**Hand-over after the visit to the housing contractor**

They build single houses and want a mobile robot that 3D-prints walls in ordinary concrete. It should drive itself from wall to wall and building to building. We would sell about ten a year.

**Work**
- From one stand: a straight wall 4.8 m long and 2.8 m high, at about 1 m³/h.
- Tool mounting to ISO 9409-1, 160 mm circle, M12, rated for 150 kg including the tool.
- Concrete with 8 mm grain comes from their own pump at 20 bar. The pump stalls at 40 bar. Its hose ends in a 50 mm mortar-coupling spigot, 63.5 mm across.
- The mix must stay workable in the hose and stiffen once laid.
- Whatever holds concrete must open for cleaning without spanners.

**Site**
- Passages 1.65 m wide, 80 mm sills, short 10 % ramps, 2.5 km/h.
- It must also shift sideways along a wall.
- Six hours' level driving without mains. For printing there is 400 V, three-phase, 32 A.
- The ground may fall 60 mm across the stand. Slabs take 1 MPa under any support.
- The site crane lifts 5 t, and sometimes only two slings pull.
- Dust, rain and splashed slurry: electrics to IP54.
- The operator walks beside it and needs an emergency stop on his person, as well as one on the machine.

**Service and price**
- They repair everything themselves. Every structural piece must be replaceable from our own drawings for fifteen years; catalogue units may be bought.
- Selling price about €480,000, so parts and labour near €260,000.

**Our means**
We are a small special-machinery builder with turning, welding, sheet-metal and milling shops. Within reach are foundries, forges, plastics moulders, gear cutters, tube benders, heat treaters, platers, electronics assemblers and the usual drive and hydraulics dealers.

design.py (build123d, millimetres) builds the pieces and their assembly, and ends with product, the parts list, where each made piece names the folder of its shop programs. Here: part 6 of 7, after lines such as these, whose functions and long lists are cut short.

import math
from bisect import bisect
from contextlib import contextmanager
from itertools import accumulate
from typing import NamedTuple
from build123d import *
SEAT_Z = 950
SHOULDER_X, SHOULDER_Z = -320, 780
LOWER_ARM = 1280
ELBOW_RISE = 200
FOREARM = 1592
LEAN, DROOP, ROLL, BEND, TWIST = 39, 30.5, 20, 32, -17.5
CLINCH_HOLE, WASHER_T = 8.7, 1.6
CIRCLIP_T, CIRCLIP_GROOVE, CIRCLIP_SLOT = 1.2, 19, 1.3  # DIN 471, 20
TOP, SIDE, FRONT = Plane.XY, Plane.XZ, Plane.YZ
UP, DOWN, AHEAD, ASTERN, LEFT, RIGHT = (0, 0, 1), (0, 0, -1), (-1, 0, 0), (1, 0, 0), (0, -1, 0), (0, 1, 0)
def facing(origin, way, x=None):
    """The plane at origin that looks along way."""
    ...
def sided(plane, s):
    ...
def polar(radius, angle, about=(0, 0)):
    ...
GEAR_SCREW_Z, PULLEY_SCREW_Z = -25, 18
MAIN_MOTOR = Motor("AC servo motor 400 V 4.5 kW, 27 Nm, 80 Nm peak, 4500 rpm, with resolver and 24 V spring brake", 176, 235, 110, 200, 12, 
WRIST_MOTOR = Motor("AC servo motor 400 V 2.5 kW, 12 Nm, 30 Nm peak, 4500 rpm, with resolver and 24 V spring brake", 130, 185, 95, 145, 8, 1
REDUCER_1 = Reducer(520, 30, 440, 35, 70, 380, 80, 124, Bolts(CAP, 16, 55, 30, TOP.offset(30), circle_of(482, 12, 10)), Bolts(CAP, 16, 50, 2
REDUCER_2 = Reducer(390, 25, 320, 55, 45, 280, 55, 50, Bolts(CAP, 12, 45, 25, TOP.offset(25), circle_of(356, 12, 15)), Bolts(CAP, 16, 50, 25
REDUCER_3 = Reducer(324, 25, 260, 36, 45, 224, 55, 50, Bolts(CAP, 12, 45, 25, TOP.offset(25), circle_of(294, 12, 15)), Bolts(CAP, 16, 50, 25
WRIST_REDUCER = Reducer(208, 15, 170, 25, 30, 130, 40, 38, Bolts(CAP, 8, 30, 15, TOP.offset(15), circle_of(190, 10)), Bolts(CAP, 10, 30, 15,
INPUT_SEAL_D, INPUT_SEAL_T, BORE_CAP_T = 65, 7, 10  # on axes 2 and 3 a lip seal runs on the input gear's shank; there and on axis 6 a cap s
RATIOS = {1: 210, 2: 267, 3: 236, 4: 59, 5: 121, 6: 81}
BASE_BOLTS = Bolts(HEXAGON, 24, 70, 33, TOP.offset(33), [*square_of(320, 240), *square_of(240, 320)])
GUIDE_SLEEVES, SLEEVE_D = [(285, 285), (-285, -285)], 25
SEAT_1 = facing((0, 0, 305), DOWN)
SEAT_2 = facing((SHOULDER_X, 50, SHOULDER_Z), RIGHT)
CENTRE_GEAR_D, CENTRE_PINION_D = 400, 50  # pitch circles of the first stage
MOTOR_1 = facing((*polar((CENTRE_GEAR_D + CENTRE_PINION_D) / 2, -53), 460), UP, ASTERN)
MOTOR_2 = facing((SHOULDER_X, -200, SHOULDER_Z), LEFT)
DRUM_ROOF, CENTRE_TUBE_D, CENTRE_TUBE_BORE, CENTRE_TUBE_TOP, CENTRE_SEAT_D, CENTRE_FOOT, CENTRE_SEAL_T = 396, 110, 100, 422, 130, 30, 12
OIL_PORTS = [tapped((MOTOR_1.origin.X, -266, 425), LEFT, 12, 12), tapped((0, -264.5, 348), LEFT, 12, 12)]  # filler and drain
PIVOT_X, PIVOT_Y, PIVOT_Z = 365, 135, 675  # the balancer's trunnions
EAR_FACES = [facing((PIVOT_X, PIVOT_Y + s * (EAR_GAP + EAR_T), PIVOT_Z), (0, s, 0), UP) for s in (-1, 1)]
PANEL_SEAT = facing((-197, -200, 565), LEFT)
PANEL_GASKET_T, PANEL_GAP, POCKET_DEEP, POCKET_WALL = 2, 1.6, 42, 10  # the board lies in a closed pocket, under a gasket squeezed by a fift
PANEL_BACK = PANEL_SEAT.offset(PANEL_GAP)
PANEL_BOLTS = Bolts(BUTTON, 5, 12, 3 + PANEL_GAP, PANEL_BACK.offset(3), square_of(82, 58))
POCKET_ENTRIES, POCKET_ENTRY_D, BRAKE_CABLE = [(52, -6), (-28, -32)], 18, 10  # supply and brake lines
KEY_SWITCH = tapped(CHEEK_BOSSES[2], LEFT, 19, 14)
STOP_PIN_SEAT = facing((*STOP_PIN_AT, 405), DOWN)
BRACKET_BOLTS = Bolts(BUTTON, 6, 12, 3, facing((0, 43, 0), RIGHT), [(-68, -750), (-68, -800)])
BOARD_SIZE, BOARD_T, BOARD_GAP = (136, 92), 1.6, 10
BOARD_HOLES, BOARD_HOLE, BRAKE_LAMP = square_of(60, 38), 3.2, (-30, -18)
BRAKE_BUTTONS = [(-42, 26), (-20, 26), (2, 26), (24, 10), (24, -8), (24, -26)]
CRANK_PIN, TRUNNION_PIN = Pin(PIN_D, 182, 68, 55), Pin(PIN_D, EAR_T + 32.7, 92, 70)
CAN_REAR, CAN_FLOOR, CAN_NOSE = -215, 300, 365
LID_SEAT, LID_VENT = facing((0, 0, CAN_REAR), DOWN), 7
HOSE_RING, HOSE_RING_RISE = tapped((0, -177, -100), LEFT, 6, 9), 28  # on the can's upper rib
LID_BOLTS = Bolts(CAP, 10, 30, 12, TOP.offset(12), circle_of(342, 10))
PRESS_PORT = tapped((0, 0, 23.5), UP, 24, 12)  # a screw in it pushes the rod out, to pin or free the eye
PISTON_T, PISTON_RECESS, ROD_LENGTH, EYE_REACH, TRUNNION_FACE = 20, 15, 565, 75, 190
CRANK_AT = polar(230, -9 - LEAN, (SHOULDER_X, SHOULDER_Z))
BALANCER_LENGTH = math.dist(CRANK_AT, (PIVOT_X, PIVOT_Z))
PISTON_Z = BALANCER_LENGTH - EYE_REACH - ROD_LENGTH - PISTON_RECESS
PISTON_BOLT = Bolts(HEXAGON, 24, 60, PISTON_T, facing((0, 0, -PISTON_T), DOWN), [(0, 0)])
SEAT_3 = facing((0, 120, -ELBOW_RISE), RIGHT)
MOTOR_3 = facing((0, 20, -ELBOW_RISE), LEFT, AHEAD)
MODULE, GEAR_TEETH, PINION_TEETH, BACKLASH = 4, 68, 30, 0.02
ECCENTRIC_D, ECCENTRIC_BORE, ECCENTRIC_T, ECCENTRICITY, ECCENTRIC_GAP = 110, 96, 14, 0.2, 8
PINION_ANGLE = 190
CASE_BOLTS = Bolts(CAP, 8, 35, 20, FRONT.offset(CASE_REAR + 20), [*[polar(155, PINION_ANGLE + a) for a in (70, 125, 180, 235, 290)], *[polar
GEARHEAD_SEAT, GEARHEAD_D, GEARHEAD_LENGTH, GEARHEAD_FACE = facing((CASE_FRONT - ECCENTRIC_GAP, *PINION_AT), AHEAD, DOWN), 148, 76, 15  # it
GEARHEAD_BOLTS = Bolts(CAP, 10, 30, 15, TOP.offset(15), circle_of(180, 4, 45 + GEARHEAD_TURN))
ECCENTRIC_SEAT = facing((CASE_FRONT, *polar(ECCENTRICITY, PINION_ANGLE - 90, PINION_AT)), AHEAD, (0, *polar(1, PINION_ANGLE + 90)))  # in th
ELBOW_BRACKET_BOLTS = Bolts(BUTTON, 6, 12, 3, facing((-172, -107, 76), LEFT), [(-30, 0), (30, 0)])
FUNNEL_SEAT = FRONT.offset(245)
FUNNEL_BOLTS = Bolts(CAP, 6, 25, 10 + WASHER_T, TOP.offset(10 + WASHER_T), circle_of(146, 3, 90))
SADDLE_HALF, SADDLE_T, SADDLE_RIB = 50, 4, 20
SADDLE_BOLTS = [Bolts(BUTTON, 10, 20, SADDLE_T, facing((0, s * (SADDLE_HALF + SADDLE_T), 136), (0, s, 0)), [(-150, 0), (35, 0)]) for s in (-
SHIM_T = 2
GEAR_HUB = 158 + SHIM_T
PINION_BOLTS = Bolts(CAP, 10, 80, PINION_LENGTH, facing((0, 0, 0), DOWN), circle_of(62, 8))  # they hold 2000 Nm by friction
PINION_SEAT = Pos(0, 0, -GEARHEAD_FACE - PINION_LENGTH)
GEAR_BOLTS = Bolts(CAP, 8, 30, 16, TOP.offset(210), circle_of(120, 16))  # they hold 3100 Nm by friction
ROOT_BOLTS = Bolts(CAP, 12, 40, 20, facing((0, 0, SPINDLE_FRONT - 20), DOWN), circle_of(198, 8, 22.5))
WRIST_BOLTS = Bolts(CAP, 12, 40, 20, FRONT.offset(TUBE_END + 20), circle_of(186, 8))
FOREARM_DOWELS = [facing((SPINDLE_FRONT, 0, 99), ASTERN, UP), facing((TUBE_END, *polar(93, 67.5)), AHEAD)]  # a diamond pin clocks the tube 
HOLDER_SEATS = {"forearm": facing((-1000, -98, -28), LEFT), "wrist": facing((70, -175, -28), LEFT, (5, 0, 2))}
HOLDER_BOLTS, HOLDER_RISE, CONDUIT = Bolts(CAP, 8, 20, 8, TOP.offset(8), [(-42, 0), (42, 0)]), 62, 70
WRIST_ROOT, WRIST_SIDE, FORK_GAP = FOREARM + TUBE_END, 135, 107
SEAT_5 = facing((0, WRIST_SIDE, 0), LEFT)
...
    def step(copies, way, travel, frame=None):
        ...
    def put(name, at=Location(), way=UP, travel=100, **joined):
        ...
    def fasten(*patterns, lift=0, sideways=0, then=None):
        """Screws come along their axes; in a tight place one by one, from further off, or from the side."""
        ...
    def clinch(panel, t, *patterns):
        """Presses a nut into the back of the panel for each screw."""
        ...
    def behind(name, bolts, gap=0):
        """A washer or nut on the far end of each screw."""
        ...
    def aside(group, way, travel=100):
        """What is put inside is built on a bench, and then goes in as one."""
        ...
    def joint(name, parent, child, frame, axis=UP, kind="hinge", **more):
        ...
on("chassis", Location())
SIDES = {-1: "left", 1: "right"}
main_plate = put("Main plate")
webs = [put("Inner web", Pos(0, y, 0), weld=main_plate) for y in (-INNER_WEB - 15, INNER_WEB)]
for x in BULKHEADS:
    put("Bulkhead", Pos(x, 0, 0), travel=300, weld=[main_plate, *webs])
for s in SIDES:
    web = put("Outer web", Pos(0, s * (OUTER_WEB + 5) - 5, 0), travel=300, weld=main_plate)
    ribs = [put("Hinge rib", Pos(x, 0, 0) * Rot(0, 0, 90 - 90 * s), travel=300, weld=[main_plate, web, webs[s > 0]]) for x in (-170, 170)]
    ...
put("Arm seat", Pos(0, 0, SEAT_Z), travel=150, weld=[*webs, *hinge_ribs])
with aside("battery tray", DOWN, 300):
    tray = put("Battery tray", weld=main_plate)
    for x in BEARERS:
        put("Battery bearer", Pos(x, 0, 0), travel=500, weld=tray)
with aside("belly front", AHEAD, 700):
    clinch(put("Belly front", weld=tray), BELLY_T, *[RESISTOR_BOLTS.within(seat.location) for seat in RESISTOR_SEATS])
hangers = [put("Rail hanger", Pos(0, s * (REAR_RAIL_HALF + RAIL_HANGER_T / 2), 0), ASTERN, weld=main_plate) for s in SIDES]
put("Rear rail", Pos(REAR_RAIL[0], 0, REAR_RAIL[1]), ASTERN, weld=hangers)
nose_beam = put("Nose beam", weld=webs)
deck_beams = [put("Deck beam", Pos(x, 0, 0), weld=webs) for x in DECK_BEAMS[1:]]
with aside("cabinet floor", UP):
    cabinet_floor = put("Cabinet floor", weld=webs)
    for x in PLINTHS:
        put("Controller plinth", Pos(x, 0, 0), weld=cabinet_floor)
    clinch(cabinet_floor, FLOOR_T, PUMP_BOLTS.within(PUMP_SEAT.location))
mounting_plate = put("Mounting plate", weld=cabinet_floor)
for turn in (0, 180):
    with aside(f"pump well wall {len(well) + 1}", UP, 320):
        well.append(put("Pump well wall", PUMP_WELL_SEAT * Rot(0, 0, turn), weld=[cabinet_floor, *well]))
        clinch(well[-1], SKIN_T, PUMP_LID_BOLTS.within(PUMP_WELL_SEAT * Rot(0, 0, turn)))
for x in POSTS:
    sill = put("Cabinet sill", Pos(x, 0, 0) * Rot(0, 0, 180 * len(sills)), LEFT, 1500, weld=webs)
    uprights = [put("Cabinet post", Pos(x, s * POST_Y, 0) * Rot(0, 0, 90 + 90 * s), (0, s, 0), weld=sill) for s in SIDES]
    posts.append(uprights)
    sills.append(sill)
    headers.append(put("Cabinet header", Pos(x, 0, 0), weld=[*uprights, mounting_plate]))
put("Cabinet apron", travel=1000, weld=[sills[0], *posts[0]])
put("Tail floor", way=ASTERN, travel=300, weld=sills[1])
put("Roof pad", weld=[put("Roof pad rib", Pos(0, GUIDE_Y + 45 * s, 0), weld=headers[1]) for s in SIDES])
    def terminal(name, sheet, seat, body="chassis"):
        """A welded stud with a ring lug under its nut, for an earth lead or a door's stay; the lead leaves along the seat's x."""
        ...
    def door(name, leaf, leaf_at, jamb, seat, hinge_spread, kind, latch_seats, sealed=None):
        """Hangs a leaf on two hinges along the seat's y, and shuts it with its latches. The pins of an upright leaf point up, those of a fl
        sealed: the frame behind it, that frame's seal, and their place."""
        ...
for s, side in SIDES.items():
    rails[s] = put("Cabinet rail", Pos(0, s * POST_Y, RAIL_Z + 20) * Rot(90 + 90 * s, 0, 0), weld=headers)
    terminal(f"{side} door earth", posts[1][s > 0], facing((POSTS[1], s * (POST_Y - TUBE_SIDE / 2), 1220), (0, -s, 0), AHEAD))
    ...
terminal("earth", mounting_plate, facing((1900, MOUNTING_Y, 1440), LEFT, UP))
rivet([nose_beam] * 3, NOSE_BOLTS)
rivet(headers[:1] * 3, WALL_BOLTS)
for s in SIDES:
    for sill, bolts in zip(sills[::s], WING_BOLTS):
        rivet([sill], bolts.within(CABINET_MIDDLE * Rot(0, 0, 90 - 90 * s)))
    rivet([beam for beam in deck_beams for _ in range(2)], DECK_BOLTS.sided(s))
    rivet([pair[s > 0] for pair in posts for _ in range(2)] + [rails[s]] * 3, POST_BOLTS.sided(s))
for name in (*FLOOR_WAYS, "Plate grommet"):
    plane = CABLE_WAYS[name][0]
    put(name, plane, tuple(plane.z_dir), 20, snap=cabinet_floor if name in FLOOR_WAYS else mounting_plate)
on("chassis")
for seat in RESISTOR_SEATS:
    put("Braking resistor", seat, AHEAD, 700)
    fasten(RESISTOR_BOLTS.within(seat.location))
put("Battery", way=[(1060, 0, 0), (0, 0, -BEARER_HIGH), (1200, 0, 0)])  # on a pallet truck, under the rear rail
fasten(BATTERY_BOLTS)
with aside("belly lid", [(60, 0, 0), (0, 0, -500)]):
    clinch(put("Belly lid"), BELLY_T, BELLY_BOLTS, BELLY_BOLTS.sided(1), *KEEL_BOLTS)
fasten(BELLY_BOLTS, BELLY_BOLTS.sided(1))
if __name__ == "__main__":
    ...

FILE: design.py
    def jack(end, side, parent, frame, bracket, bracket_at):
        """Builds a screw jack on its welded body."""
        name, top = f"{end.lower()} {side} jack", Pos(0, 0, JACKS[end][1])
        joint(name, parent, name, frame, kind="slide", range=[-JACK_PUSH, JACKS[end][2]])
        joint(f"{name} screw", parent, f"{name} screw", frame * top)
        on(parent, frame)
        tube = put(f"{end} jack body")
        put("Jack cap", top, weld=tube)
        put(bracket, bracket_at, AHEAD, weld=tube)
        with aside(f"{name} ram", DOWN, 560):
            on(f"{name} screw", frame)
            screw, nut = copy(f"{end} jack screw"), copy(f"{end} jack nut", Pos(0, 0, nut_height(end)), name)
            step([screw, nut], UP, 0)
            washer = copy("Jack bearing shaft washer", top * Pos(0, 0, -38))
            joins.append([washer, screw, "press"])  # a k6 seat, drawn at its nominal size
            on(parent, frame)
            step([washer, copy("Jack bearing housing washer", top * Pos(0, 0, -28))], UP, 110)
            on(name)
            put(f"{end} jack rod", way=DOWN, travel=200)
            put("Set screw", set_screw_seats(end)[1].offset(6), ASTERN, 40)
        guide = put("Jack guide", way=DOWN, travel=300)
        put("Jack wiper", way=DOWN, travel=300, press=guide)
        put(f"{end} jack cover", way=ASTERN)
        fasten(jack_cover_bolts(end))
        fasten(*GUIDE_BOLTS)
        on(name)
        put("Jack foot", Pos(0, 0, -JACKS[end][0]), DOWN, 40)
        put("Set screw", set_screw_seats(end)[0].offset(6), ASTERN, 40)
        couples.append({"follows": f"{name} screw", "drive": name, "ratio": -60, "between": [screw, nut], "unit": True})
        return name, screw

    def jack_drive(parent, name, screw, way=UP):
        on(parent, frames[f"{name} screw"])
        motor, output = copy("Jack drive"), copy("Jack drive output", body=f"{name} screw")
        step([motor, output], way, 330)
        fasten(JACK_DRIVE_BOLTS, lift=240)
        on(f"{name} screw")
        put("Shaft end washer", Pos(0, 0, JACK_JOURNAL))
        fasten(RAM_BOLT, lift=80)
        on(parent, frames[f"{name} screw"])
        put("Jack drive cap", travel=20, press=motor)
        drives.append({"joint": name, "by": [motor, output], "rated": 25000, "peak": 40000, "speed": 10, "brake": True})

    for s, side in SIDES.items():
        on("chassis")
        with aside(f"rear {side} jack", (0, s, 0), 400):
            ram = jack("Rear", side, "chassis", rear_jack_frame(s), "Jack plate", rear_jack_frame(-1).inverse())
        fasten(HANGER_BOLTS.sided(s))
        jack_drive("chassis", *ram, [(0, 0, 62), (14, 14 * s, 0), (0, 0, 450), (500, 0, 0)])
        on("chassis")
        put("Leg junction box", sided(LEG_BOX_SEAT, s), (0, s, 0), 200)
        fasten(LEG_BOX_BOLTS.within(sided(LEG_BOX_SEAT, s).location))
        buffer = put("Leg buffer", sided(BUFFER_SEAT, s), (0, s, 0), 200)

        leg = f"{side} outrigger"
        with aside(leg, tuple(heading(leg_frame(s), ASTERN)), 300):
            on(leg, leg_frame(s))
            bottom = put("Leg bottom strip")
            walls = [put("Leg side", Pos(0, y, 0), weld=bottom) for y in (0, 2 * LEG_HALF - LEG_SIDE_T)]
            strip = put("Leg top strip", weld=walls)
            hub = put("Leg hub", way=AHEAD, weld=[bottom, strip, *walls])
            ear = put("Lock ear", Rot(0, 0, -s * (LOCK_ANGLE + (180 - LEG_SWING) / 2)), weld=[hub, strip])
            put("Long bush", Pos(0, 0, LEG_HUB[0]), DOWN, 60, press=hub)
            put("Long bush", Pos(0, 0, LEG_HUB[1] - 50), UP, 60, press=hub)
            put("Leg handle", HANDLE_SEAT)
            fasten(HANDLE_BOLTS.within(HANDLE_SEAT.location))
            put("Leg switch", sided(LEG_SWITCH_SEAT, -s), (0, -s, 0))
            fasten(LEG_SWITCH_BOLTS.within(sided(LEG_SWITCH_SEAT, -s).location))
            put("Leg terminal box", sided(LEG_TERMINAL_SEAT, -s), (0, -s, 0))
            fasten(LEG_TERMINAL_BOLTS.within(sided(LEG_TERMINAL_SEAT, -s).location))
            for k in SIDES:
                put("Cheek plate", Pos(0, (2 * LEG_HALF + 10) * (k > 0), 0), (0, k, 0))
                fasten(CHEEK_BOLTS.sided(k))
            with aside(f"front {side} jack", ASTERN, 300):
                at = Pos(LEG_REACH, 0, JACKS["Front"][0])
                jack_drive(leg, *jack("Front", side, leg, leg_frame(s) * at, "Jack bar", at.inverse()))
            fasten(BAR_BOLTS, BAR_BOLTS.sided(1))
        lug = facing((0, s * LEG_HINGE, SEAT_Z + 34), UP)
        put("Leg pin", lug, travel=270)
        fasten(LEG_PIN.bolts(lug))
        plunger = sided(facing((*polar(LOCK_REACH, LOCK_ANGLE, (0, -LEG_HINGE)), SEAT_Z + 34), UP), s).location
        joint(f"{side} plunger", "chassis", f"{side} plunger", plunger, kind="slide", range=[0, LOCK_STROKE])  # the PLC lifts it while the jack is up, and its own spring brings it back
        pin = copy("Plunger pin", body=f"{side} plunger")
        lock = copy("Plunger body", plunger)
        step([lock, pin], UP, 100)
        fasten(LOCK_BOLTS.within(plunger))
        drives.append({"joint": f"{side} plunger", "by": [lock, pin], "rated": 40, "peak": 80, "speed": 100})
        joint(leg, "chassis", leg, leg_frame(s) * Pos(0, 0, 850), (0, 0, -s), range=[-LEG_OVERSWING, 180 - LEG_SWING], after={f"{side} plunger": LOCK_STROKE}, holds_by=[pin, ear])
        stops += [{"joint": leg, "at": -LEG_OVERSWING, "between": [bottom, f"Leg stop-{1 + (s > 0)}"]}, {"joint": leg, "at": 180 - LEG_SWING, "between": [walls[s < 0], buffer]}]

        for end, x in zip(("front", "rear"), AXLES):
            module, steer, wheel = Pos(x, s * HALF_TRACK, 0) * Rot(0, 0, 90 + 90 * s), f"{end} {side} steering", f"{end} {side} wheel"
            axle = Pos(0, 0, AXLE_Z)
            frames[steer] = module
            joint(steer, "chassis", steer, module * Pos(0, 0, PLATE_Z), range=[-90, 90])
            joint(wheel, steer, wheel, module * axle, (0, s, 0))
            on("chassis", module)
            motor, output = copy("Steering drive"), copy("Steering output", body=steer)
            step([motor, output], [(0, 0, 58), (0, -260, 0)], 0)
            fasten(STEERING_BOLTS, lift=225)
            drives.append({"joint": steer, "by": [motor, output], "rated": 340, "peak": 900, "speed": 30, "brake": True})
            on(steer)
            with aside(f"{end} {side} carrier", DOWN, 600):
                head = put("Carrier head")
                blade = put("Carrier leg", axle, DOWN, weld=head)
                for k in SIDES:
                    put("Carrier gusset", Pos(102 * k, 0, 0), DOWN, 500, weld=[head, blade])
            fasten(CARRIER_BOLTS)
            put("Carrier grommet", axle * CARRIER_GROMMET.location, RIGHT, 40, press=blade)
            motor, hub = copy("Wheel drive", axle), copy("Wheel hub", body=wheel)
            step([motor, hub], [(0, 235, 0), (0, 0, -300)], 0)
            fasten(HUB_BOLTS.within(axle), lift=200, then=[(0, 0, -400)])
            drives.append({"joint": wheel, "by": [motor, hub], "rated": 300, "peak": 800, "speed": 180, "brake": True})
            on(wheel)
            step([copy("Rim"), copy("Wheel dish"), copy("Tyre")], LEFT, 300)
            fasten(WHEEL_BOLTS, lift=150)
            put("Wheel trim", way=LEFT, travel=150)
            fasten(TRIM_BOLTS, lift=150)

    on("chassis")
    with aside("tail frame", DOWN, 600):
        beam = put("Tail beam", Pos(TAIL_X, 0, TAIL_Z))
        for name, seats in (("Keel tube", KEEL_SEATS), ("Tail post", TAIL_POST_SEATS)):
            for seat in seats:
                put("Tail foot", seat, tuple(-seat.z_dir), weld=put(name, seat, tuple(-seat.z_dir), weld=beam))
    fasten(*KEEL_BOLTS)
    for s, bolts in zip(SIDES, TAIL_POST_BOLTS):
        fasten(bolts, lift=40, then=[(0, -80 * s, 0), (600, 0, 0)])

    # ------------------------------------------------------------ Equipment of the cabinet
    put("Arm controller", way=RIGHT, travel=800)
    fasten(CONTROLLER_BOLTS)
    put("Dosing pump", PUMP_SEAT, [(0, 0, 320), (0, 700, 0)])
    fasten(PUMP_BOLTS.within(PUMP_SEAT.location))
    put("Pump well lid", PUMP_WELL_SEAT, [(0, 0, 20), (-6, 0, 0), (0, 700, 0)])
    for s in SIDES:
        fasten(PUMP_LID_BOLTS.within(PUMP_WELL_SEAT * Rot(0, 0, 90 - 90 * s)))
        put("Floor wing", CABINET_MIDDLE * Rot(0, 0, 90 - 90 * s), [(0, 30 * s, 0), (0, 0, 50), (0, 300 * s, 0)])
        fasten(*[bolts.within(CABINET_MIDDLE * Rot(0, 0, 90 - 90 * s)) for bolts in WING_BOLTS])
    for name, (size, spots, *_) in EQUIPMENT.items():
        for x, z in spots:
            seat = facing((x, MOUNTING_Y, z), LEFT)
            put(name, seat, LEFT, 700)
            fasten(equipment_bolts(size).within(seat.location))
    with aside("cabinet front", AHEAD, 300):
        put("Cabinet niche", way=ASTERN, weld=put("Cabinet front"))
        for seat in FAN_SEATS:
            put("Cabinet fan", seat, ASTERN)
            fasten(FAN_BOLTS.within(seat.location))
    fasten(WALL_BOLTS)

    # ------------------------------------------------------------ The arm's axes
    foot = Pos(0, 0, SEAT_Z)
    shoulder = foot * Pos(SHOULDER_X, 0, SHOULDER_Z) * Rot(0, LEAN, 0)
    elbow_axis = shoulder * Pos(0, 0, LOWER_ARM) * Rot(0, -LEAN - DROOP, 0)
    frames["elbow"] = elbow = elbow_axis * Pos(0, 0, ELBOW_RISE)
    forearm = elbow * Rot(ROLL, 0, 0)
    wrist = forearm * Pos(-FOREARM, 0, 0)
    tilt = wrist * Rot(0, BEND, 0)
    tool = tilt * Rot(TWIST, 0, 0)
    balancer = foot * facing((PIVOT_X, PIVOT_Y, PIVOT_Z), (CRANK_AT[0] - PIVOT_X, 0, CRANK_AT[1] - PIVOT_Z), RIGHT).location
    joint("axis 1", "chassis", "turning frame", foot, range=[-170, 170])
    joint("axis 2", "turning frame", "lower arm", shoulder, LEFT, range=[-65 + LEAN, 85 + LEAN])
    joint("axis 3", "lower arm", "elbow", elbow_axis, LEFT, range=[-180 - LEAN - DROOP, 70 - LEAN - DROOP])
    joint("axis 4", "elbow", "forearm", forearm, ASTERN, range=[-300 - ROLL, 300 - ROLL])
    joint("axis 5", "forearm", "tilt housing", tilt, LEFT, range=[-120 + BEND, 120 + BEND])
    joint("axis 6", "tilt housing", "head", tool, ASTERN, range=[-220 - TWIST, 220 - TWIST])
    joint("balancer swing", "turning frame", "balancer can", balancer, ASTERN)
    joint("balancer stroke", "balancer can", "balancer rod", balancer * Pos(0, 0, PISTON_Z), kind="slide")
    loops = [{"between": ["balancer rod", "lower arm"], "at": point(balancer, 0, 0, BALANCER_LENGTH), "axis": RIGHT}]

    def servo(axis, size, m, seat):
        """Puts a motor on the body at hand, with its rotor on a hinge of its own."""
        name = f"rotor {axis}"
        joint(name, work["body"], name, work["frame"] * seat.location)
        parts = [copy(f"{size} motor {part}", seat) for part in ("housing", "stator", "brake", "resolver", "cover")]
        parts += [copy(f"{size} motor bearing", seat.offset(z)) for z in (4, m.length - 78)]
        rotor = copy(f"{size} motor rotor", body=name)
        step([*parts, rotor], tuple(seat.z_dir), 80)
        rated, peak, speed = {1: (5000, 11400, 100), 2: (6400, 17500, 90), 3: (5000, 11000, 90), 4: (1135, 2300, 170), 5: (1135, 2800, 120), 6: (570, 1500, 190)}[axis]
        drives.append({"joint": f"axis {axis}", "by": [parts[1], rotor], "rated": rated, "peak": peak, "speed": speed, "brake": True})
        return rotor

    def geared_servo(axis, size, m, seat, travel, meshes, drive=None, ratio=None):
        with aside(f"motor {axis}", tuple(seat.z_dir), travel):
            servo(axis, size, m, seat)
            on(f"rotor {axis}")
            gear = put(f"Axis {axis} input gear", way=DOWN, travel=60)
            put("Set screw", hub_screw(m.shaft, GEAR_SCREW_Z).plane.offset(6), RIGHT, 20)
        fasten(motor_bolts(m, seat))
        couples.append({"follows": f"rotor {axis}", "drive": drive or f"axis {axis}", "ratio": ratio or RATIOS[axis], "between": [gear, meshes], "unit": True})

    def reducer(axis, seat, output_body, output_seat, way=None):
        case, output = copy(f"Axis {axis} reducer case", seat), copy(f"Axis {axis} reducer output", output_seat, output_body)
        step([case, output], way or tuple(seat.z_dir), 120)
        return case, output

    def seal_input(case, r, seat):
        put("Input seal", seat.offset(-r.back - INPUT_SEAL_T), tuple(-seat.z_dir), 260, press=case)

    def shut_bore(name, output, r, seat, output_body):
        cap = copy(name, frames[output_body].inverse() * work["frame"] * seat.offset(r.face).location, output_body)
        step([cap], tuple(seat.z_dir), 20)
        joins.append([cap, output, "press"])

    def fill_and_shut(output, r, seat, output_body):
        for port in grease_ports(r):
            at = port.within(seat.location).plane
            put("Oil plug", at, tuple(at.z_dir), 16)
        shut_bore("Reducer cap", output, r, seat, output_body)

    def bearing(name, seat, housing, inner_body, inner_seat, way):
        """The outer ring is pressed into the housing, if one is named, and otherwise clamped."""
        outer, inner = copy(f"{name} outer ring", seat), copy(f"{name} inner ring", inner_seat, inner_body)
        step([outer, inner], way, 100)
        joins.extend([[outer, housing, "press"]] * bool(housing))
        return inner

    # Base and turning frame
    on("chassis", foot)
    for spot in GUIDE_SLEEVES:
        put("Guide sleeve", Pos(*spot, -20), travel=30, press="Arm seat-1")
    with aside("arm foot", UP, 300):
        on("turning frame")
        turning_frame = put("Turning frame")
        put("Centre seal", Pos(0, 0, DRUM_ROOF), DOWN, 120, press=turning_frame)
        joint("centre gear 1", "turning frame", "centre gear 1", foot * SEAT_1.location)
        output_1, centre_gear = copy("Axis 1 reducer output", foot * SEAT_1.location, "chassis"), copy("Axis 1 centre gear", body="centre gear 1")
        step([copy("Axis 1 reducer case", SEAT_1), output_1, centre_gear], DOWN, 120)  # on liquid gasket, like the centre tube and motor 1
        fasten(REDUCER_1.case_bolts.within(SEAT_1.location))
        put("Stop pin", STOP_PIN_SEAT, DOWN, press=turning_frame)
        for port in OIL_PORTS:
            put("Oil plug", port.plane, LEFT, 30)
        on("chassis", foot)
        put("Centre tube", way=DOWN, travel=220, press=output_1)
        put("Arm base", way=DOWN)
        fasten(BASE_HUB_BOLTS)
    fasten(BASE_BOLTS, lift=160)
    on("turning frame")
    first_stage = CENTRE_GEAR_D / CENTRE_PINION_D
    couples.append({"follows": "centre gear 1", "drive": "axis 1", "ratio": RATIOS[1] / first_stage, "between": [centre_gear, output_1], "unit": True})
    geared_servo(1, "Main", MAIN_MOTOR, MOTOR_1, 120, centre_gear, "centre gear 1", first_stage)
    put("Cable bracket", way=RIGHT, travel=30)
    fasten(BRACKET_BOLTS)
    put("Brake key switch", KEY_SWITCH.plane, LEFT, 300)
    for spot in POCKET_ENTRIES:
        put("Pocket seal", PANEL_SEAT.location * Pos(*spot, -POCKET_DEEP), LEFT, 70, press=turning_frame)
    put("Brake panel gasket", PANEL_SEAT, LEFT, 30)
    with aside("brake panel", LEFT, 60):
        on("turning frame", foot * PANEL_BACK.location)
        panel = put("Brake panel")
        for spot in BRAKE_BUTTONS:
            put("Button boot", Pos(*spot), travel=10, snap=panel)
        put("Lamp lens", Pos(*BRAKE_LAMP), travel=10, snap=panel)
        put("Blanking cover", travel=10)
        fasten(BLANKING_BOLTS)
        step([copy("Board standoff", Pos(*spot, -BOARD_GAP)) for spot in BOARD_HOLES], DOWN, 20)
        fasten(STANDOFF_BOLTS)
        put("Brake release board", Pos(0, 0, -BOARD_GAP - BOARD_T), DOWN, 20)
        fasten(BOARD_BOLTS)
    fasten(PANEL_BOLTS)

    # Shoulder
    case_2, output_2 = reducer(2, SEAT_2, "lower arm", facing((0, 50, 0), RIGHT))
    fasten(REDUCER_2.case_bolts.within(SEAT_2.location))
    seal_input(case_2, REDUCER_2, SEAT_2)
    geared_servo(2, "Main", MAIN_MOTOR, MOTOR_2, 280, output_2)
    fill_and_shut(output_2, REDUCER_2, SEAT_2, "lower arm")
    on("lower arm")
    put("Lower arm", way=RIGHT)
    fasten(SHOULDER_BOLTS)

    # Balancer: a press shuts it; a screw in the lid's port then holds the rod out until the eye is pinned, and the plug takes its place
    on("balancer can")
    with aside("balancer", [(0, 0, -225), (0, -300, 0), (-420, 0, 0), (0, -900, 0)]):
        can = put("Balancer can")
        for seat in TRUNNION_SEATS:
            put("Trunnion bush", seat.offset(-25), tuple(seat.z_dir), 40, press=can)
        put("Long bush", Pos(0, 0, CAN_NOSE - 50), travel=60, press=can)
        for name in ("Outer balancer spring", "Inner balancer spring", "Core balancer spring"):
            springs.append({"copy": put(name, Pos(0, 0, PISTON_Z), DOWN, 500), "from": ["balancer rod", point(balancer, 0, 0, PISTON_Z)], "to": ["balancer can", point(balancer, 0, 0, CAN_FLOOR)]})
        with aside("piston", DOWN, 700):
            on("balancer rod")
            put("Balancer rod", Pos(0, 0, PISTON_RECESS))
            put("Balancer piston", way=DOWN)
            fasten(PISTON_BOLT.within(Pos(0, 0, PISTON_RECESS)))
        put("Balancer lid", LID_SEAT, DOWN)
        fasten(LID_BOLTS.within(LID_SEAT.location))
        put("Lid plug", PRESS_PORT.within(LID_SEAT.location).plane, DOWN, 30)
        on("balancer rod")
        put("Balancer eye", Pos(0, 0, PISTON_RECESS + ROD_LENGTH), travel=50)
    on("turning frame")
    for seat in EAR_FACES:
        put("Trunnion pin", seat, tuple(seat.z_dir), 70)
        fasten(TRUNNION_PIN.bolts(seat))
    on("lower arm")
    put("Crank pin", LUG_FACE, RIGHT, 200)
    fasten(CRANK_PIN.bolts(LUG_FACE))
    on("balancer can")
    hose_ring = facing(HOSE_RING.plane.origin, LEFT, (3, 0, -4)).location
    put("Hose ring", hose_ring, LEFT, 30)

    # Elbow housing, with the drive of axis 4
    on("elbow")
    joint("pinion 4", "elbow", "pinion 4", elbow * facing(GEARHEAD_SEAT.origin, AHEAD, (0, *polar(1, PINION_ANGLE + 180 / PINION_TEETH))).location)
    spindle_at = FRONT.location * Rot(0, 0, PINION_ANGLE - ROLL)
    with aside("elbow", LEFT, 100):
        housing = put("Elbow housing")
        case_3, output_3 = reducer(3, SEAT_3, "lower arm", facing((0, 120, LOWER_ARM), RIGHT))
        fasten(REDUCER_3.case_bolts.within(SEAT_3.location))
        seal_input(case_3, REDUCER_3, SEAT_3)
        geared_servo(3, "Main", MAIN_MOTOR, MOTOR_3, 280, case_3)
        fill_and_shut(output_3, REDUCER_3, SEAT_3, "lower arm")
        put("Eccentric ring", ECCENTRIC_SEAT.offset(ECCENTRIC_GAP - ECCENTRIC_T), AHEAD, 30)  # in sealing grease
        with aside("gear motor 4", AHEAD, 100):
            gear_shaft = copy("Axis 4 gearbox shaft", body="pinion 4")
            step([copy("Axis 4 gearbox case", GEARHEAD_SEAT), gear_shaft], UP, 0)
            geared_servo(4, "Wrist", WRIST_MOTOR, Plane(GEARHEAD_SEAT.location * Pos(0, 0, GEARHEAD_LENGTH) * Rot(0, 0, 180)), 70, gear_shaft, "pinion 4")
        fasten(GEARHEAD_BOLTS.within(GEARHEAD_SEAT.location))
        put("Elbow bracket", way=LEFT, travel=200)
        fasten(ELBOW_BRACKET_BOLTS)
        races = [bearing("Front forearm bearing", FRONT.offset(-295), housing, "forearm", FRONT.offset(-295), AHEAD), bearing("Rear forearm bearing", FRONT.offset(134), housing, "forearm", FRONT.offset(134), ASTERN)]
        put("Forearm seal", FRONT.offset(-309), AHEAD, 30, press=housing)
        on("forearm")
        put("Forearm spindle", FRONT, AHEAD, 540, press=races)
        put("Forearm shim", FRONT.offset(GEAR_HUB - SHIM_T), ASTERN, 70)
        wheel_4 = put("Forearm gear", spindle_at, ASTERN, 70)
        fasten(GEAR_BOLTS.within(spindle_at))
        on("pinion 4")
        pinion_4 = put("Forearm pinion", PINION_SEAT, DOWN, 80)
        fasten(PINION_BOLTS.within(PINION_SEAT))
        on("elbow")
        put("Gear cover", way=ASTERN)  # on liquid gasket, with the gears packed in grease
        fasten(CASE_BOLTS)
        put("Cable funnel", FUNNEL_SEAT, ASTERN)
        step([copy("Large washer", FUNNEL_SEAT.location * Pos(*spot, 10)) for spot in FUNNEL_BOLTS.spots], ASTERN, 70)
        fasten(FUNNEL_BOLTS.within(FUNNEL_SEAT.location))
    couples.append({"follows": "pinion 4", "drive": "axis 4", "ratio": GEAR_TEETH / PINION_TEETH, "between": [pinion_4, wheel_4]})
    on("lower arm")
    fasten(ELBOW_BOLTS)

    # Forearm and wrist
    on("forearm")
    with aside("forearm tube", AHEAD):
        tube = put("Forearm tube")
        for name, seat in zip(("Diamond pin", "Tool dowel"), FOREARM_DOWELS):
            put(name, seat.offset(-19), tuple(seat.z_dir), 30, press=tube)
    fasten(ROOT_BOLTS.within(FRONT.location), sideways=60)
    put("Centring ring", TUBE_TIP.offset(-6), AHEAD, 30)
    on("forearm", wrist)
    joint("input 5", "forearm", "input 5", wrist * SEAT_5.location)
    with aside("wrist", AHEAD):
        fork = put("Wrist fork")
        on("tilt housing")
        with aside("tilt housing", AHEAD, 300):
            put("Tilt housing")
            with aside("gear motor 6", AHEAD, 260):
                _, output_6 = reducer(6, SEAT_6, "head", SEAT_6)
                geared_servo(6, "Wrist", WRIST_MOTOR, MOTOR_6, 90, output_6)
                shut_bore("Wrist reducer cap", output_6, WRIST_REDUCER, SEAT_6, "head")
            fasten(WRIST_REDUCER.case_bolts.within(SEAT_6.location))
            put("Tilt cap", FRONT.offset(TILT_REAR), ASTERN, 30)
            fasten(TILT_CAP_BOLTS.within(FRONT.offset(TILT_REAR).location))
        on("forearm", wrist)
        output_5, input_5 = copy("Axis 5 reducer output", SEAT_5, "tilt housing"), copy("Axis 5 input gear", body="input 5")
        step([copy("Axis 5 reducer case", SEAT_5), output_5, input_5], RIGHT, 60)
        fasten(CASE_5_BOLTS.within(SEAT_5.location))
        race = bearing("Wrist bearing", CABLE_SEAT.offset(-13), fork, "tilt housing", CABLE_SEAT.offset(-13), LEFT)
        on("tilt housing")
        fasten(HUB_5_BOLTS.within(SEAT_5.location))
        put("Wrist trunnion", TRUNNION_SEAT, LEFT, 60, press=race)
        fasten(TRUNNION_BOLTS.within(TRUNNION_SEAT.location))
        on("forearm", wrist)
        with aside("motor 5", RIGHT, 210):
            put("Motor plate")
            servo(5, "Wrist", WRIST_MOTOR, MOTOR_5)
            fasten(motor_bolts(WRIST_MOTOR, MOTOR_5, 20))
        fasten(MOTOR_PLATE_BOLTS)
        pulleys = []
        for shaft in ("rotor 5", "input 5"):
            on(shaft)
            pulleys.append(put("Belt pulley", Pos(0, 0, WRIST_SIDE - PULLEY_Y - 28), DOWN, 40))
            put("Set screw", hub_screw(WRIST_MOTOR.shaft, WRIST_SIDE - PULLEY_Y - 28 + PULLEY_SCREW_Z).plane.offset(6), RIGHT, 30)
        on("forearm", wrist)
        belt = copy("Wrist belt", facing((0, PULLEY_Y, 0), RIGHT))
        benches[-1].append({"put": [belt], "in_place": "wound"})  # the endless belt goes on with the second pulley, and the motor plate is slid to tension it
        for name, seat, bolts in (("Belt cover", BELT_SEAT, BELT_COVER_BOLTS), ("Cable cover", CABLE_SEAT, CABLE_COVER_BOLTS)):
            put(name, seat, tuple(seat.z_dir))
            fasten(bolts.within(seat.location))
    couples.append({"follows": "input 5", "drive": "axis 5", "ratio": RATIOS[5], "between": [input_5, output_5], "unit": True})
    couples.append({"follows": "rotor 5", "drive": "input 5", "between": pulleys, "belt": belt})
    on("forearm")
    fasten(WRIST_BOLTS, sideways=200)
    for frame, seat in ((forearm, HOLDER_SEATS["forearm"]), (wrist, HOLDER_SEATS["wrist"])):
        on("forearm", frame * seat.location)
        put("Conduit holder")
        fasten(HOLDER_BOLTS)
    on("head")

    with aside("tool flange", AHEAD):
        spool = put("Tool flange", SPOOL_SEAT)
        put("Conduit guide", weld=spool)  # TIG
        for name, spot in zip(("Tool dowel", "Diamond pin"), TOOL_DOWELS):
            put(name, TOOL_BOLTS.plane.location * Pos(*spot, -34) * Rot(0, 0, TOOL_DOWEL_ANGLE), AHEAD, 30, press=spool)
    fasten(WRIST_REDUCER.hub_bolts.within(SEAT_6.location))
    put("Tool centring ring", SPOOL_SEAT.offset(160 - TOOL_RING_T), AHEAD, 30, press=spool)

    # Hose saddle, MAG welded
    on("elbow")
    with aside("hose saddle", UP):
        floor = put("Saddle floor")
        put("Coupling plate", weld=floor)
        for s in SIDES:
            cheek = put("Saddle cheek", Pos(0, s * SADDLE_HALF + SADDLE_T * (s > 0), 0), (0, s, 0), weld=floor)
            for name in ("Saddle front rib", "Saddle rear rib"):
                put(name, Pos(0, s * (SADDLE_HALF + SADDLE_T) - SADDLE_RIB * (s < 0), 0), (0, s, 0), weld=cheek)
        for x in HOSE_CLAMPS:
            put("Hose clamp", Pos(x, 0, SADDLE_Z))
            fasten(HOSE_CLAMP_BOLTS.within(Pos(x, 0, SADDLE_Z)))
        put("Saddle coupling")
        fasten(COUPLING_BOLTS)
    fasten(*SADDLE_BOLTS)

    # ------------------------------------------------------------ Print head
    on("head")
    mixer = tool * NOZZLE_AXIS.location
    joint("mixer", "head", "mixer", mixer)
    with aside("head frame", AHEAD):  # TIG welded
        back_plate = put("Head back plate")
        cheeks = [put("Head frame", Pos(0, (2 * HEAD_HALF + HEAD_FRAME_T) * (s > 0), 0), (0, s, 0), weld=back_plate) for s in (-1, 1)]
        put("Mixer deck", NOZZLE_AXIS, DOWN, weld=cheeks)
        for z in PIPE_CLAMPS:
            put("Pipe saddle", Pos(0, 0, z), AHEAD, 200, weld=cheeks)
        with aside("head roof", UP):
            head_roof = put("Head roof", weld=cheeks)
            clinch(head_roof, HEAD_ROOF_T, ENTRY_BOLTS.within(ENTRY_SEAT.location))
        put("Head floor", way=DOWN, weld=cheeks)
    fasten(TOOL_BOLTS, lift=300, then=[(0, -400, 0)])
    for name in ("Layer scanner", *HEAD_UNITS):
        put(name, way=[(0, 0, 70), (0, -220, 0)])
    fasten(LASER_BOLTS, *map(head_unit_bolts, HEAD_UNITS))
    put("Head roof grommet", CABLE_WAYS["Head roof grommet"][0], tuple(HEAD_ROOF.z_dir), 20, snap=head_roof)
    put("Conduit elbow", ENTRY_SEAT, tuple(HEAD_ROOF.z_dir))
    fasten(ENTRY_BOLTS.within(ENTRY_SEAT.location))
    put("Conduit jaw", way=RIGHT, travel=150)
    fasten(JAW_BOLTS)
    mixer_motor, mixer_output = copy("Mixer motor", NOZZLE_AXIS), copy("Mixer motor output", body="mixer")
    step([mixer_motor, mixer_output], [(200, 0, 0), (0, -200, 0)], 0)
    drives.append({"joint": "mixer", "by": [mixer_motor, mixer_output], "rated": 11, "peak": 30, "speed": 3600})
    on("head", mixer)
    with aside("cartridge", DOWN, 150):
        cartridge = put("Bearing cartridge")
        put("Grease nipple", GREASE_PORT.plane, AHEAD, 30)
        put("Chamber O-ring", Pos(0, 0, RING_GROOVE_Z - SEAL_WIDTH / 2), DOWN, 20)
        put("Barrier seal", Pos(0, 0, BARRIER_SEAL_Z), press=cartridge)
        race = bearing("Mixer bearing", TOP.offset(-140), None, "mixer", TOP.offset(-140), UP)
        put("Bearing spacer", Pos(0, 0, -128))
        put("Mixer seal", Pos(0, 0, SEAL_FACE), DOWN, 30, press=cartridge)
        with aside("agitator", DOWN, 200):  # a fitting sleeve covers its flat and grooves on the way through the seals
            on("mixer")
            shaft = put("Mixer shaft", press=race)
            for k, z in enumerate(PADDLES):  # the servo parks them so, and the lances pass between them when the chamber comes off
                for turn in (45 + 90 * k, 225 + 90 * k):
                    put("Mixer paddle", Pos(0, 0, z) * Rot(0, 0, turn) * PADDLE_PLANE.location, (*polar(1, turn), 0), 40, weld=shaft)
            put("Mixer seal rotor", facing((0, 0, SEAL_FACE), DOWN), UP, 220, press=shaft)
        on("mixer")
        put("Shaft circlip", Pos(0, 0, -82 - CIRCLIP_T), snap=shaft)
        on("head", mixer)
        joins.append([bearing("Mixer bearing", TOP.offset(-82), None, "mixer", TOP.offset(-82), UP), shaft, "press"])
        on("mixer")
        put("Shaft circlip", Pos(0, 0, -70), snap=shaft)
    fasten(CARTRIDGE_BOLTS)

    def injector(port):
        put("Port seal", port, tuple(port.z_dir))
        put("Injector", port.offset(PORT_SEAL_T), tuple(port.z_dir))

    with aside("chamber", DOWN, 300):
        chamber = put("Mixing chamber")
        put("Inlet branch", NOZZLE_AXIS.location.inverse() * BRANCH.location, AHEAD, weld=chamber)
        for s in (-1, 1):
            put("Chamber lug", Pos(0, 0, LUG_Z + 1) * Rot(0, 0, 90 - 90 * s), (0, s, 0), weld=chamber)
        for port in PORTS:
            injector(port)
        put("Nozzle O-ring", Pos(0, 0, SEAL_WIDTH / 2 - 425), DOWN, 20, press=chamber)  # stretched by 0.3
    for turn, bolts in zip(LATCH_TURNS, chamber_latch_bolts()):  # clamps and couplings are drawn shut, and their levers have no joints
        step([copy("Chamber clamp", Rot(0, 0, turn)), copy("Chamber clamp lever", Rot(0, 0, turn))], [(*polar(12, turn), 0), (0, 0, -60), (*polar(150, turn), 0)], 0)
        fasten(bolts, lift=35, then=[(0, 0, -200)])
    with aside("nozzle", DOWN):
        nozzle = put("Nozzle")
        for s in (-1, 1):
            put("Nozzle lug", Pos(0, 0, LUG_Z - 20) * Rot(0, 0, 90 - 90 * s), (0, s, 0), weld=nozzle)
    fasten(NOZZLE_BOLTS)
    for k, at in enumerate(NOZZLE_BOLTS.places):
        put("Nozzle grip", at, travel=30, press=f"Cap screw M8x45-{k + 1}")
    on("head")

    def screw_on_coupling(mouth):
        new = put("Pipe coupling", mouth, tuple(-mouth.z_dir), 40)
        put("Coupling gasket", mouth.location * Pos(0, 0, SPIGOT_LENGTH + COUPLING_GASKET) * Rot(180, 0, 0), tuple(-mouth.z_dir), 60, press=new)
        return new

    def shut_levers(coupling, mouth):
        """The levers come with the coupling, and swing shut over the spigot; here they go in shut"""
        for at in (Plane(mouth.location * Rot(0, 0, turn)) for turn in (0, 180)):
            put("Coupling lever", at, tuple(at.x_dir), 120)
            for name in CAM_PINS:
                put(name, at, tuple(mouth.y_dir), 60, press=coupling)

    with aside("inlet", tuple(BRANCH.z_dir), 120):
        pipe = put("Inlet pipe")
        put("Pipe boss", PIPE_PORT, RIGHT, weld=pipe)
        coupling = screw_on_coupling(COUPLING_SEAT)
        injector(PIPE_PORT)
    shut_levers(coupling, COUPLING_SEAT)
    for z in PIPE_CLAMPS:
        clamp, grip = copy("Pipe clamp", Pos(0, 0, z)), copy("Pipe clamp lever", Pos(0, 0, z))
        step([clamp, grip], AHEAD, 160)
        joins += [[clamp, pipe, "clamp"], [grip, clamp, "press"]]
        fasten(*[PIPE_CLAMP_BOLTS.sided(s).within(Pos(0, 0, z)) for s in (-1, 1)])
    put("Pressure sensor", INLET, tuple(INLET.z_dir))
    hose_mouth = Plane(INLET.location * Pos(0, 0, SENSOR_END - PIPE_THREAD + COUPLING_LENGTH) * Rot(180, 0, 0))
    shut_levers(screw_on_coupling(hose_mouth), hose_mouth)
    for s in (-1, 1):
        across = Pos(0, (2 * (HEAD_HALF + HEAD_FRAME_T) + 2) * (s > 0), 0)
        put("Head front cover", across, (0, s, 0))
        put("Head rear cover", across, (0, s, 0))
        fasten(FRONT_COVER_BOLTS.sided(s), REAR_COVER_BOLTS.sided(s))
        put("Cover knob", sided(HEAD_SIDE.shift_origin(HEAD_SIDE.from_local_coords(KNOB_AT)), s), (0, s, 0))

    # ------------------------------------------------------------ Panels and doors
    on("chassis")
    for s, side in SIDES.items():
        out, far = (0, s, 0), s > 0
        put("Skirt", Pos(0, 1378 * far, 0), out)
        fasten(SKIRT_BOLTS.sided(s))
        with aside(f"{side} cabinet side", out, 400):
            panel = put(f"{side.title()} rear panel")
            put("Seam strip", Pos(0, (2 * HALF_WIDTH - 2 * SKIN_T - SEAM_T) * far, 0), (0, -s, 0), 300, weld=panel)  # spot welds
            clinch(panel, SKIN_T, *[bolts.sided(s) for bolts in (*ROOF_BOLTS, BACK_BOLTS, GUARD_BOLTS)])
            door(f"{side} door", "Cabinet door", sided(DOOR_SEAT, s), panel, sided(DOOR_SEAT, s), 295, "Door", [sided(seat, s) for seat in DOOR_LATCHES], ("Door frame", "Door seal", sided(DOOR_SEAT, s)))
            door(f"{side} flap", "Cabinet flap", Pos(0, (2 * HALF_WIDTH - SKIN_T) * far, 0), panel, sided(FLAP_SEAT, s), 170, "Flap", [sided(FLAP_LATCH, s)], (f"{side.title()} flap frame", f"{side.title()} flap seal", Location()))
            for name, x, z in (("earth", 1820, 1220), ("stay", DOOR_STAY_X, 1680)):
                terminal(f"{side} door {name}", f"Cabinet door-{1 + far}", facing((x, s * (HALF_WIDTH - SKIN_T), z), (0, -s, 0), DOWN), f"{side} door")
            put("Window pane", Pos(0, (2 * HALF_WIDTH - 2 * SKIN_T - PANE_T) * far, 0), (0, -s, 0), 300)
            fasten(WINDOW_BOLTS.sided(s))
            behind("Large washer", WINDOW_BOLTS.sided(s))
            behind("Lock nut M6", WINDOW_BOLTS.sided(s), WASHER_T)
            if not far:
                clinch(panel, SKIN_T, VENT_BOLTS)
                vent = put("Vent plate", CORNER, tuple(CORNER.z_dir))
                fasten(VENT_BOLTS)
                for k in SIDES:
                    put("Vent mat", CORNER.location * Pos(SOCKET_AT[0] + 95 * k, SOCKET_AT[1]), tuple(-CORNER.z_dir), 60, glue=vent)
                put("Service socket", CORNER.location * Pos(*SOCKET_AT, SKIN_T), tuple(CORNER.z_dir), snap=vent)
                for name, spots in CONTROLS.items():
                    for spot in spots:
                        put(name, CORNER.location * Pos(*spot), tuple(CORNER.z_dir), snap=panel)
        fasten(POST_BOLTS.sided(s))
        with aside(f"{side} fairing", out, 800):
            put(f"{side.title()} front panel", weld=put(f"{side.title()} deck"), travel=400)  # TIG stitches
        fasten(DECK_BOLTS.sided(s), lift=320)
        fasten(SEAM_BOLTS.sided(s))
        for seat in LIFT_SEATS:
            put("Lifting eye", sided(seat, s), tuple(sided(seat, s).z_dir))
    with aside("nose", [(-30, 0, 0), (0, 0, 100), (-500, 0, 0)]):
        put("Nose panel")
        for seat in LAMP_SEATS:
            put("Nose lamp", seat, ASTERN, 450)
            fasten(LAMP_BOLTS.within(seat.location))
    fasten(NOSE_BOLTS)
    for name, seat in NOSE_CONTROLS:
        put(name, seat, tuple(seat.z_dir), 60, snap="Nose panel-1")
    put("Nose camera", CAMERA_SEAT, AHEAD, snap=put("Nose shield", way=AHEAD, travel=200))
    fasten(NOSE_SHIELD_BOLTS)
    with aside("back", ASTERN):
        back = put("Back panel")
        clinch(back, SKIN_T, EAVES_BOLTS)
        put("Emergency stop", STOP_SEAT, ASTERN, snap=back)
        put("Mains isolator", ISOLATOR_SEAT, ASTERN, snap=back)
        for seat in OUTLET_SEATS:
            put("Outlet filter", seat, AHEAD)
            fasten(OUTLET_BOLTS.within(seat.location))
        for inlet, (y, z, _) in INLETS.items():
            seat = facing((BACK_X, y, z), ASTERN)
            if inlet == "mains":
                put("Mains gland", seat.offset(SKIN_T), ASTERN)
                put("Gland locknut", seat, AHEAD)
            else:
                put("Hose grommet", seat, ASTERN, snap=back)
    fasten(BACK_BOLTS, BACK_BOLTS.sided(1))

    def guide_bars(spots):
        for x, z in spots:
            name, seat = f"hose roller {len(places.get('Guide bar', [])) + 1}", facing((x, GUIDE_Y - GUIDE_GAP / 2, z), RIGHT)
            joint(name, "chassis", name, seat.location)
            with aside(name, ASTERN if z < 2200 and x > 2300 else UP, 400):
                put("Guide bar", seat)
                step([copy("Guide roller", body=name)], RIGHT, 100)
        fasten(*roller_bolts(spots))

    plate_places = [Pos(0, GUIDE_Y - GUIDE_GAP / 2, 0), Pos(0, GUIDE_Y + GUIDE_GAP / 2 + GUIDE_T, 0)]
    with aside("roof", UP, 200):
        put("Roof")
        put("Antenna", ANTENNA_SEAT)
        put("Antenna locknut", ANTENNA_SEAT.offset(-SKIN_T), DOWN)
    fasten(EAVES_BOLTS, *[bolts.sided(s) for bolts in ROOF_BOLTS for s in SIDES])
    with aside("guide stand", UP):
        sole = put("Guide sole")
        put("Guide bracket", weld=sole)
        for at in plate_places:
            put("Roller stand", at, travel=300, weld=sole)
        guide_bars([STAND_ROLLER])
        with aside("hose guide", UP, 300):
            floor = put("Guide floor")
            for s, at in zip(SIDES, plate_places):
                put("Guide plate", at, (0, s, 0), weld=floor)
        fasten(GUIDE_FOOT_BOLTS)
        for at in GUIDE_FOOT_BOLTS.places:
            put("Lock nut M8", at * Pos(0, 0, -GUIDE_FOOT_BOLTS.grip) * Rot(180, 0, 0), [(0, 0, -16), (400, 0, 0)])
        guide_bars(GUIDE_ROLLERS)
    fasten(SOLE_BOLTS)
    with aside("guard", tuple(PILLAR_RIM.ledge.z_dir), 60):
        rail = put("Guard rail", Pos(GUARD_RAIL[0], 0, GUARD_RAIL[1]))
        for s, side in SIDES.items():
            put(f"{side.title()} guard bracket", way=(0, s, 0), weld=rail)
    fasten(GUARD_BOLTS, GUARD_BOLTS.sided(1))

    # ------------------------------------------------------------ Cables and hoses
    def run(body, *points, frame=None):
        return [(body, Vector(point(frames[body] if frame is None else frame, *p))) for p in points]

    def fixed(*points):
        return run("chassis", *points)

    def ways(route):
        legs = [b - a for (_, a), (_, b) in zip(route, route[1:])]
        return [(a / a.length ** 0.5 + b / b.length ** 0.5).normalized() for a, b in zip([legs[0], *legs], [*legs, legs[-1]])]

    def strand(route, radius, angle):
        """The way of one cable in a bundle that follows the route."""
        side, out = Vector(1, 2, 3), []
        for (body, p), way in zip(route, ways(route)):
            side = (side - way * side.dot(way)).normalized()
            x, y = polar(radius, angle)
            out.append((body, p + side * x + way.cross(side) * y))
        return out

    def cable(d, finish, route):
        cables.append({"d": d, "finish": finish, "through": [[body, [round(v, 1) for v in p], [round(v, 3) for v in way]] for (body, p), way in zip(route, ways(route))]})

    POWER, SIGNAL, EARTH, GREY, RUBBER, HOSE, SLEEVE = "orange plastic", "green plastic", "#9ab52a plastic", "grey plastic", "black rubber", "#2f78e0 plastic", "#a4aab2 plastic"
    UNIT = {name: [(x, z - size[1] / 2 - 14) for x, z in spots] for name, (size, spots, *_) in EQUIPMENT.items()}

    def plug(name, dx=0, y=-195, k=0):
        """From a socket under a unit on the mounting plate, downward."""
        x, z = UNIT[name][k]
        return fixed((x + dx, y, z), (x + dx, y, z - 35))

    def from_controller(x):
        return fixed((x, -38, 1410), (x, -45, 1350), (x, -65, 1250), (x, -65, 950))

    def through_base(y, x_bore, y_bore):
        return fixed((1060, y - 30, DUCT_Z + 5), (900, y, DUCT_Z), (200, y, DUCT_Z), (x_bore + 50, y, DUCT_Z + 50), (x_bore, y_bore, 1000), (x_bore, y_bore, 1130)) + run("turning frame", (x_bore, y_bore, CENTRE_TUBE_TOP - 5))

    # Arm: three bundles rise through axis 1, and two of them go on through the lower arm and round the elbow
    to_frame = from_controller(1170) + through_base(-50, -8, -26) + run("turning frame", (-18, -45, 465), (-30, -100, 497))
    over_shoulder = run("turning frame", (-40, 76, 880), (-160, 80, 985), (-310, 90, 1035), (-455, 100, 1000), (-545, 112, 880))
    to_motors = from_controller(1240) + through_base(0, -16, 20) + run("turning frame", (-4, 52, 465), (-6, 74, 560), (-15, 74, 750)) + over_shoulder + run("turning frame", (-545, 130, 680), (-460, 270, 560), (-385, 440, 640))
    to_head = through_base(50, 26, 2) + run("turning frame", (48, -42, 470), (58, -60, 570), (62, -45, 700), (115, 0, 815), (265, 40, 885)) + run("balancer can", *[(x, 0, HOSE_RING_RISE) for x in (-20, 20)], frame=balancer * hose_ring)
    to_head += run("turning frame", (520, 320, 850), (380, 440, 730), (60, 470, 640), (-190, 475, 670))
    round_elbow = run("elbow", (-235, 150, 95), (-245, 0, 167), (-268, -130, 110), (-305, -178, -30), (-325, -215, -190))
    up_the_arm = run("lower arm", (20, 430, -20), (-5, 320, 45), (-50, 280, 200), (-80, 280, 400), (-35, 272, 900), (-5, 280, 1150), (0, 335, 1262), (0, 415, 1310)) + run("elbow", (-110, 420, -40), (-205, 290, 40)) + round_elbow
    beside_elbow = run("elbow", (-255, -255, -255), (-107, -265, -262), (100, -245, -245), (270, -120, -185), (365, -45, -90))
    under_elbow = run("elbow", (-290, -270, -345), (-160, -295, -445), (35, -280, -455), (255, -210, -425))
    through_axis_4 = run("elbow", (335, 0, -8), (250, 0, 0), (0, 0, 0)) + run("forearm", (-330, 0, 0))
    behind_elbow = run("elbow", (378, -140, -335), (415, -70, -190), (400, -15, -60)) + through_axis_4
    along_forearm = run("forearm", (-565, -138, -22), (-760, -150, -26), (-940, -160, -28))
    holder, entry = wrist * HOLDER_SEATS["wrist"].location, tool * ENTRY_SEAT.location
    round_wrist = (run("forearm", (-405, -22, 0), (-470, -85, -3)) + along_forearm + run("forearm", (-1050, -162, -28), (-1160, -208, -8), (-1300, -228, 25))
                   + run("forearm", (70, 0, HOLDER_RISE), (-60, 0, HOLDER_RISE), frame=holder) + run("forearm", (-1730, -265, -110))
                   + run("head", (-199, -185, -294), (-305, -150, -220), (-300, -120, -95), *[(JAW_X, *polar(JAW_Z + 1, a)) for a in (180, 140)], *[(JAW_X, y, JAW_Z) for y in (-20, 20)])
                   + run("head", (-300, 135, 72), (-400, 265, 45), (-560, 330, 70), (-725, 290, 135), (-808, 205, 180)) + run("head", *[(0, ENTRY_R + y, ENTRY_R) for y in (ENTRY_SOCKET + 5, ENTRY_SOCKET - 10, 0)], frame=entry))

    cable(14, GREY, strand(to_frame, 10, 0)[:-2] + run("turning frame", (35, -35, 462), (110, -54, 490), (200, -62, 530), (255, -130, 565), (335, -175, 595), (315, -180, 650), (239, -180, 653)))
    to_motor_2 = run("turning frame", (-32, -170, 500), (-20, -228, 520), (-12, -255, 590), (-60, -280, 690), (-160, -375, 770), (-216, -393, 780))
    cable(14, GREY, strand(to_frame, 10, 110) + to_motor_2)
    to_supply, to_brakes = (run("turning frame", *[(*spot, z) for z in (-75, -POCKET_DEEP, -12)], frame=foot * PANEL_SEAT.location) for spot in POCKET_ENTRIES)

    key_in, key_out = (run("turning frame", (0, 2 * y, -80), (0, y, -36), frame=foot * KEY_SWITCH.plane.location) for y in (4, -4))
    cable(BRAKE_CABLE, GREY, strand(to_frame, 10, 205) + run("turning frame", (-90, -95, 560), (-270, -70, 640)) + key_in)
    cable(BRAKE_CABLE, GREY, key_out[::-1] + run("turning frame", (-280, -82, 605), (-185, -85, 570)) + to_supply)
    cable(BRAKE_CABLE, GREY, strand(to_frame, 10, 280) + run("turning frame", (-95, -100, 505), (-190, -90, 526)) + to_brakes)
    for k, end in enumerate((
        run("elbow", (-250, -225, -240), (-165, -185, -210), (-104, -173, -200)),
        run("elbow", (-245, -240, -205), (-175, -215, -90), (-165, -175, 70), (-95, -185, 150), (-45, -193, 115), (-45, -193, 47)),
        strand(beside_elbow + through_axis_4[:1], 7, 0) + run("elbow", (250, 8, 26), (0, 8, 26)) + run("forearm", (-330, 24, 12), (-500, 30, 8), (-1100, 26, 6), (-1215, 30, 0)),
        strand(beside_elbow + through_axis_4[:1], 7, 180) + run("elbow", (250, 22, 16), (0, 22, 16)) + run("forearm", (-330, 26, -6), (-500, 30, -8), (-1080, -20, -5))
        + run("forearm", (435, -48, 0), (375, -92, 5), (325, -138, 10), (250, -150, 14), (110, -148, 18), (50, -156, 4), (11, -146, 0), (0, -115, 0), frame=wrist) + run("tilt housing", (0, -81, 0)),
    )):
        cable(12, GREY, strand(to_motors, 9, 90 * k) + strand(up_the_arm, 17, 45 * k) + end)

    # Head: mixer motor, bus with 24 V, accelerator and water
    def through_plate(x):
        return fixed((x, -150, 1445), (x, -95, 1440), (x, -68, 1380), (x, -65, 950), (x - 90, -40, DUCT_Z + 12), (1300, -30, DUCT_Z))

    def from_inlet(name):
        y, z, _ = INLETS[name]
        return fixed((BACK_X + 50, y, z), (BACK_X, y, z), (BACK_X - 70, y, z))

    def from_pump(port, x):
        """From a port on the pump, down through its well's drain."""
        px, py = PUMP_PORTS[port]
        return run("chassis", (px, py, 215), (px, py - 6, 240), (px, py - 55, 272), frame=PUMP_SEAT.location) + fixed((x, 90, 1170), (x, 60, 1070), (x, 58, 960))

    def down_the_elbow(x):
        return run("head", *[(x, *polar(ENTRY_R, a, (ENTRY_R, 0))) for a in (135, 180)], frame=entry)

    def over_the_roof(s):
        return run("head", (6.5 * s, 0, 22), (6.5 * s, 0, 52), frame=entry * HOSE_OUTLET.location) + run("head", (100 + 4 * s, 8 * s - 4, 44 + 4 * s), (128, 12 * s - 10, 0), frame=entry)

    for k, (d, finish, start, end) in enumerate((
        (12, RUBBER, plug("Mixer drive", 15) + through_plate(1500), down_the_elbow(-9) + run("head", (-870, 22, 82), (-945, 0, 84), (-998, 0, 46))),
        (10, RUBBER, plug("Safety PLC", 105) + fixed((1300, -175, 1450)) + through_plate(1440), down_the_elbow(7) + run("head", (-790, 25, 10), (-705, 14, -30), (-696, 14, -79))),
        (12, HOSE, fixed((1750, 395, 1170), (1745, 360, 1228), (1730, 130, 1200), (1725, 62, 1080), (1725, 58, 960), (1640, 30, DUCT_Z + 22), (1300, 20, DUCT_Z)), over_the_roof(1) + run("head", (-730, 55, 20), (-850, 58, -84), (-930, 56, -96))),
        (12, HOSE, from_pump("water out", 1752) + fixed((1715, 62, 870), (1600, 62, DUCT_Z), (1300, 45, DUCT_Z)), over_the_roof(-1) + run("head", (-735, -22, 20), (-850, -58, -84), (-930, -56, -96))),
    )):
        cable(d, finish, start + strand(to_head, 9, 90 * k) + strand(up_the_arm + under_elbow + behind_elbow + round_wrist, 17, 180 + 45 * k)[:-1] + end)
    cable(CONDUIT, RUBBER, under_elbow[-1:] + behind_elbow + round_wrist)
    cable(46, SLEEVE, over_shoulder)
    cable(40, SLEEVE, to_motor_2[1:-1])
    cable(84, SLEEVE, round_elbow + under_elbow[:2])
    cable(130, SLEEVE, under_elbow)
    cable(50, SLEEVE, beside_elbow)
    cable(88, SLEEVE, along_forearm)
    cable(8, HOSE, run("head", (*FITTINGS[1], -162), (-1075, -18, -240), (-1070, -8, -320), (NOZZLE_X + 108, 0, INJECTOR_Z)))
    cable(8, HOSE, run("head", (*FITTINGS[0], -162), (-1110, -85, -255), (-1200, -105, -315), (-1320, -85, -300), (-1375, -35, -325), (NOZZLE_X - 108, 0, INJECTOR_Z)))
    cable(8, HOSE, run("head", (*FITTINGS[3], -162), (-1130, 90, -205), (-1270, 130, -160), (-1375, 150, -70), (PIPE_X, 140, 2), tuple(PIPE_PORT.offset(PORT_SEAL_T + 64).origin)))  # flushes the pipe
    cable(6, RUBBER, run("head", (-696, -14, -79), (-720, -14, -45), (-880, -14, -45), (-945, -14, -76)))  # valves
    cable(6, RUBBER, run("head", (-660, 14, -79), (-675, 2, -55), (-745, 0, -58), (-770, 0, -91)))  # layer scanner
    cable(6, RUBBER, run("head", (-660, -14, -79), (-720, -50, 20), (-1050, -60, 90), (-1200, -20, 120), (-1245, 0, 170), (-1262, 0, 207)))  # pressure sensor
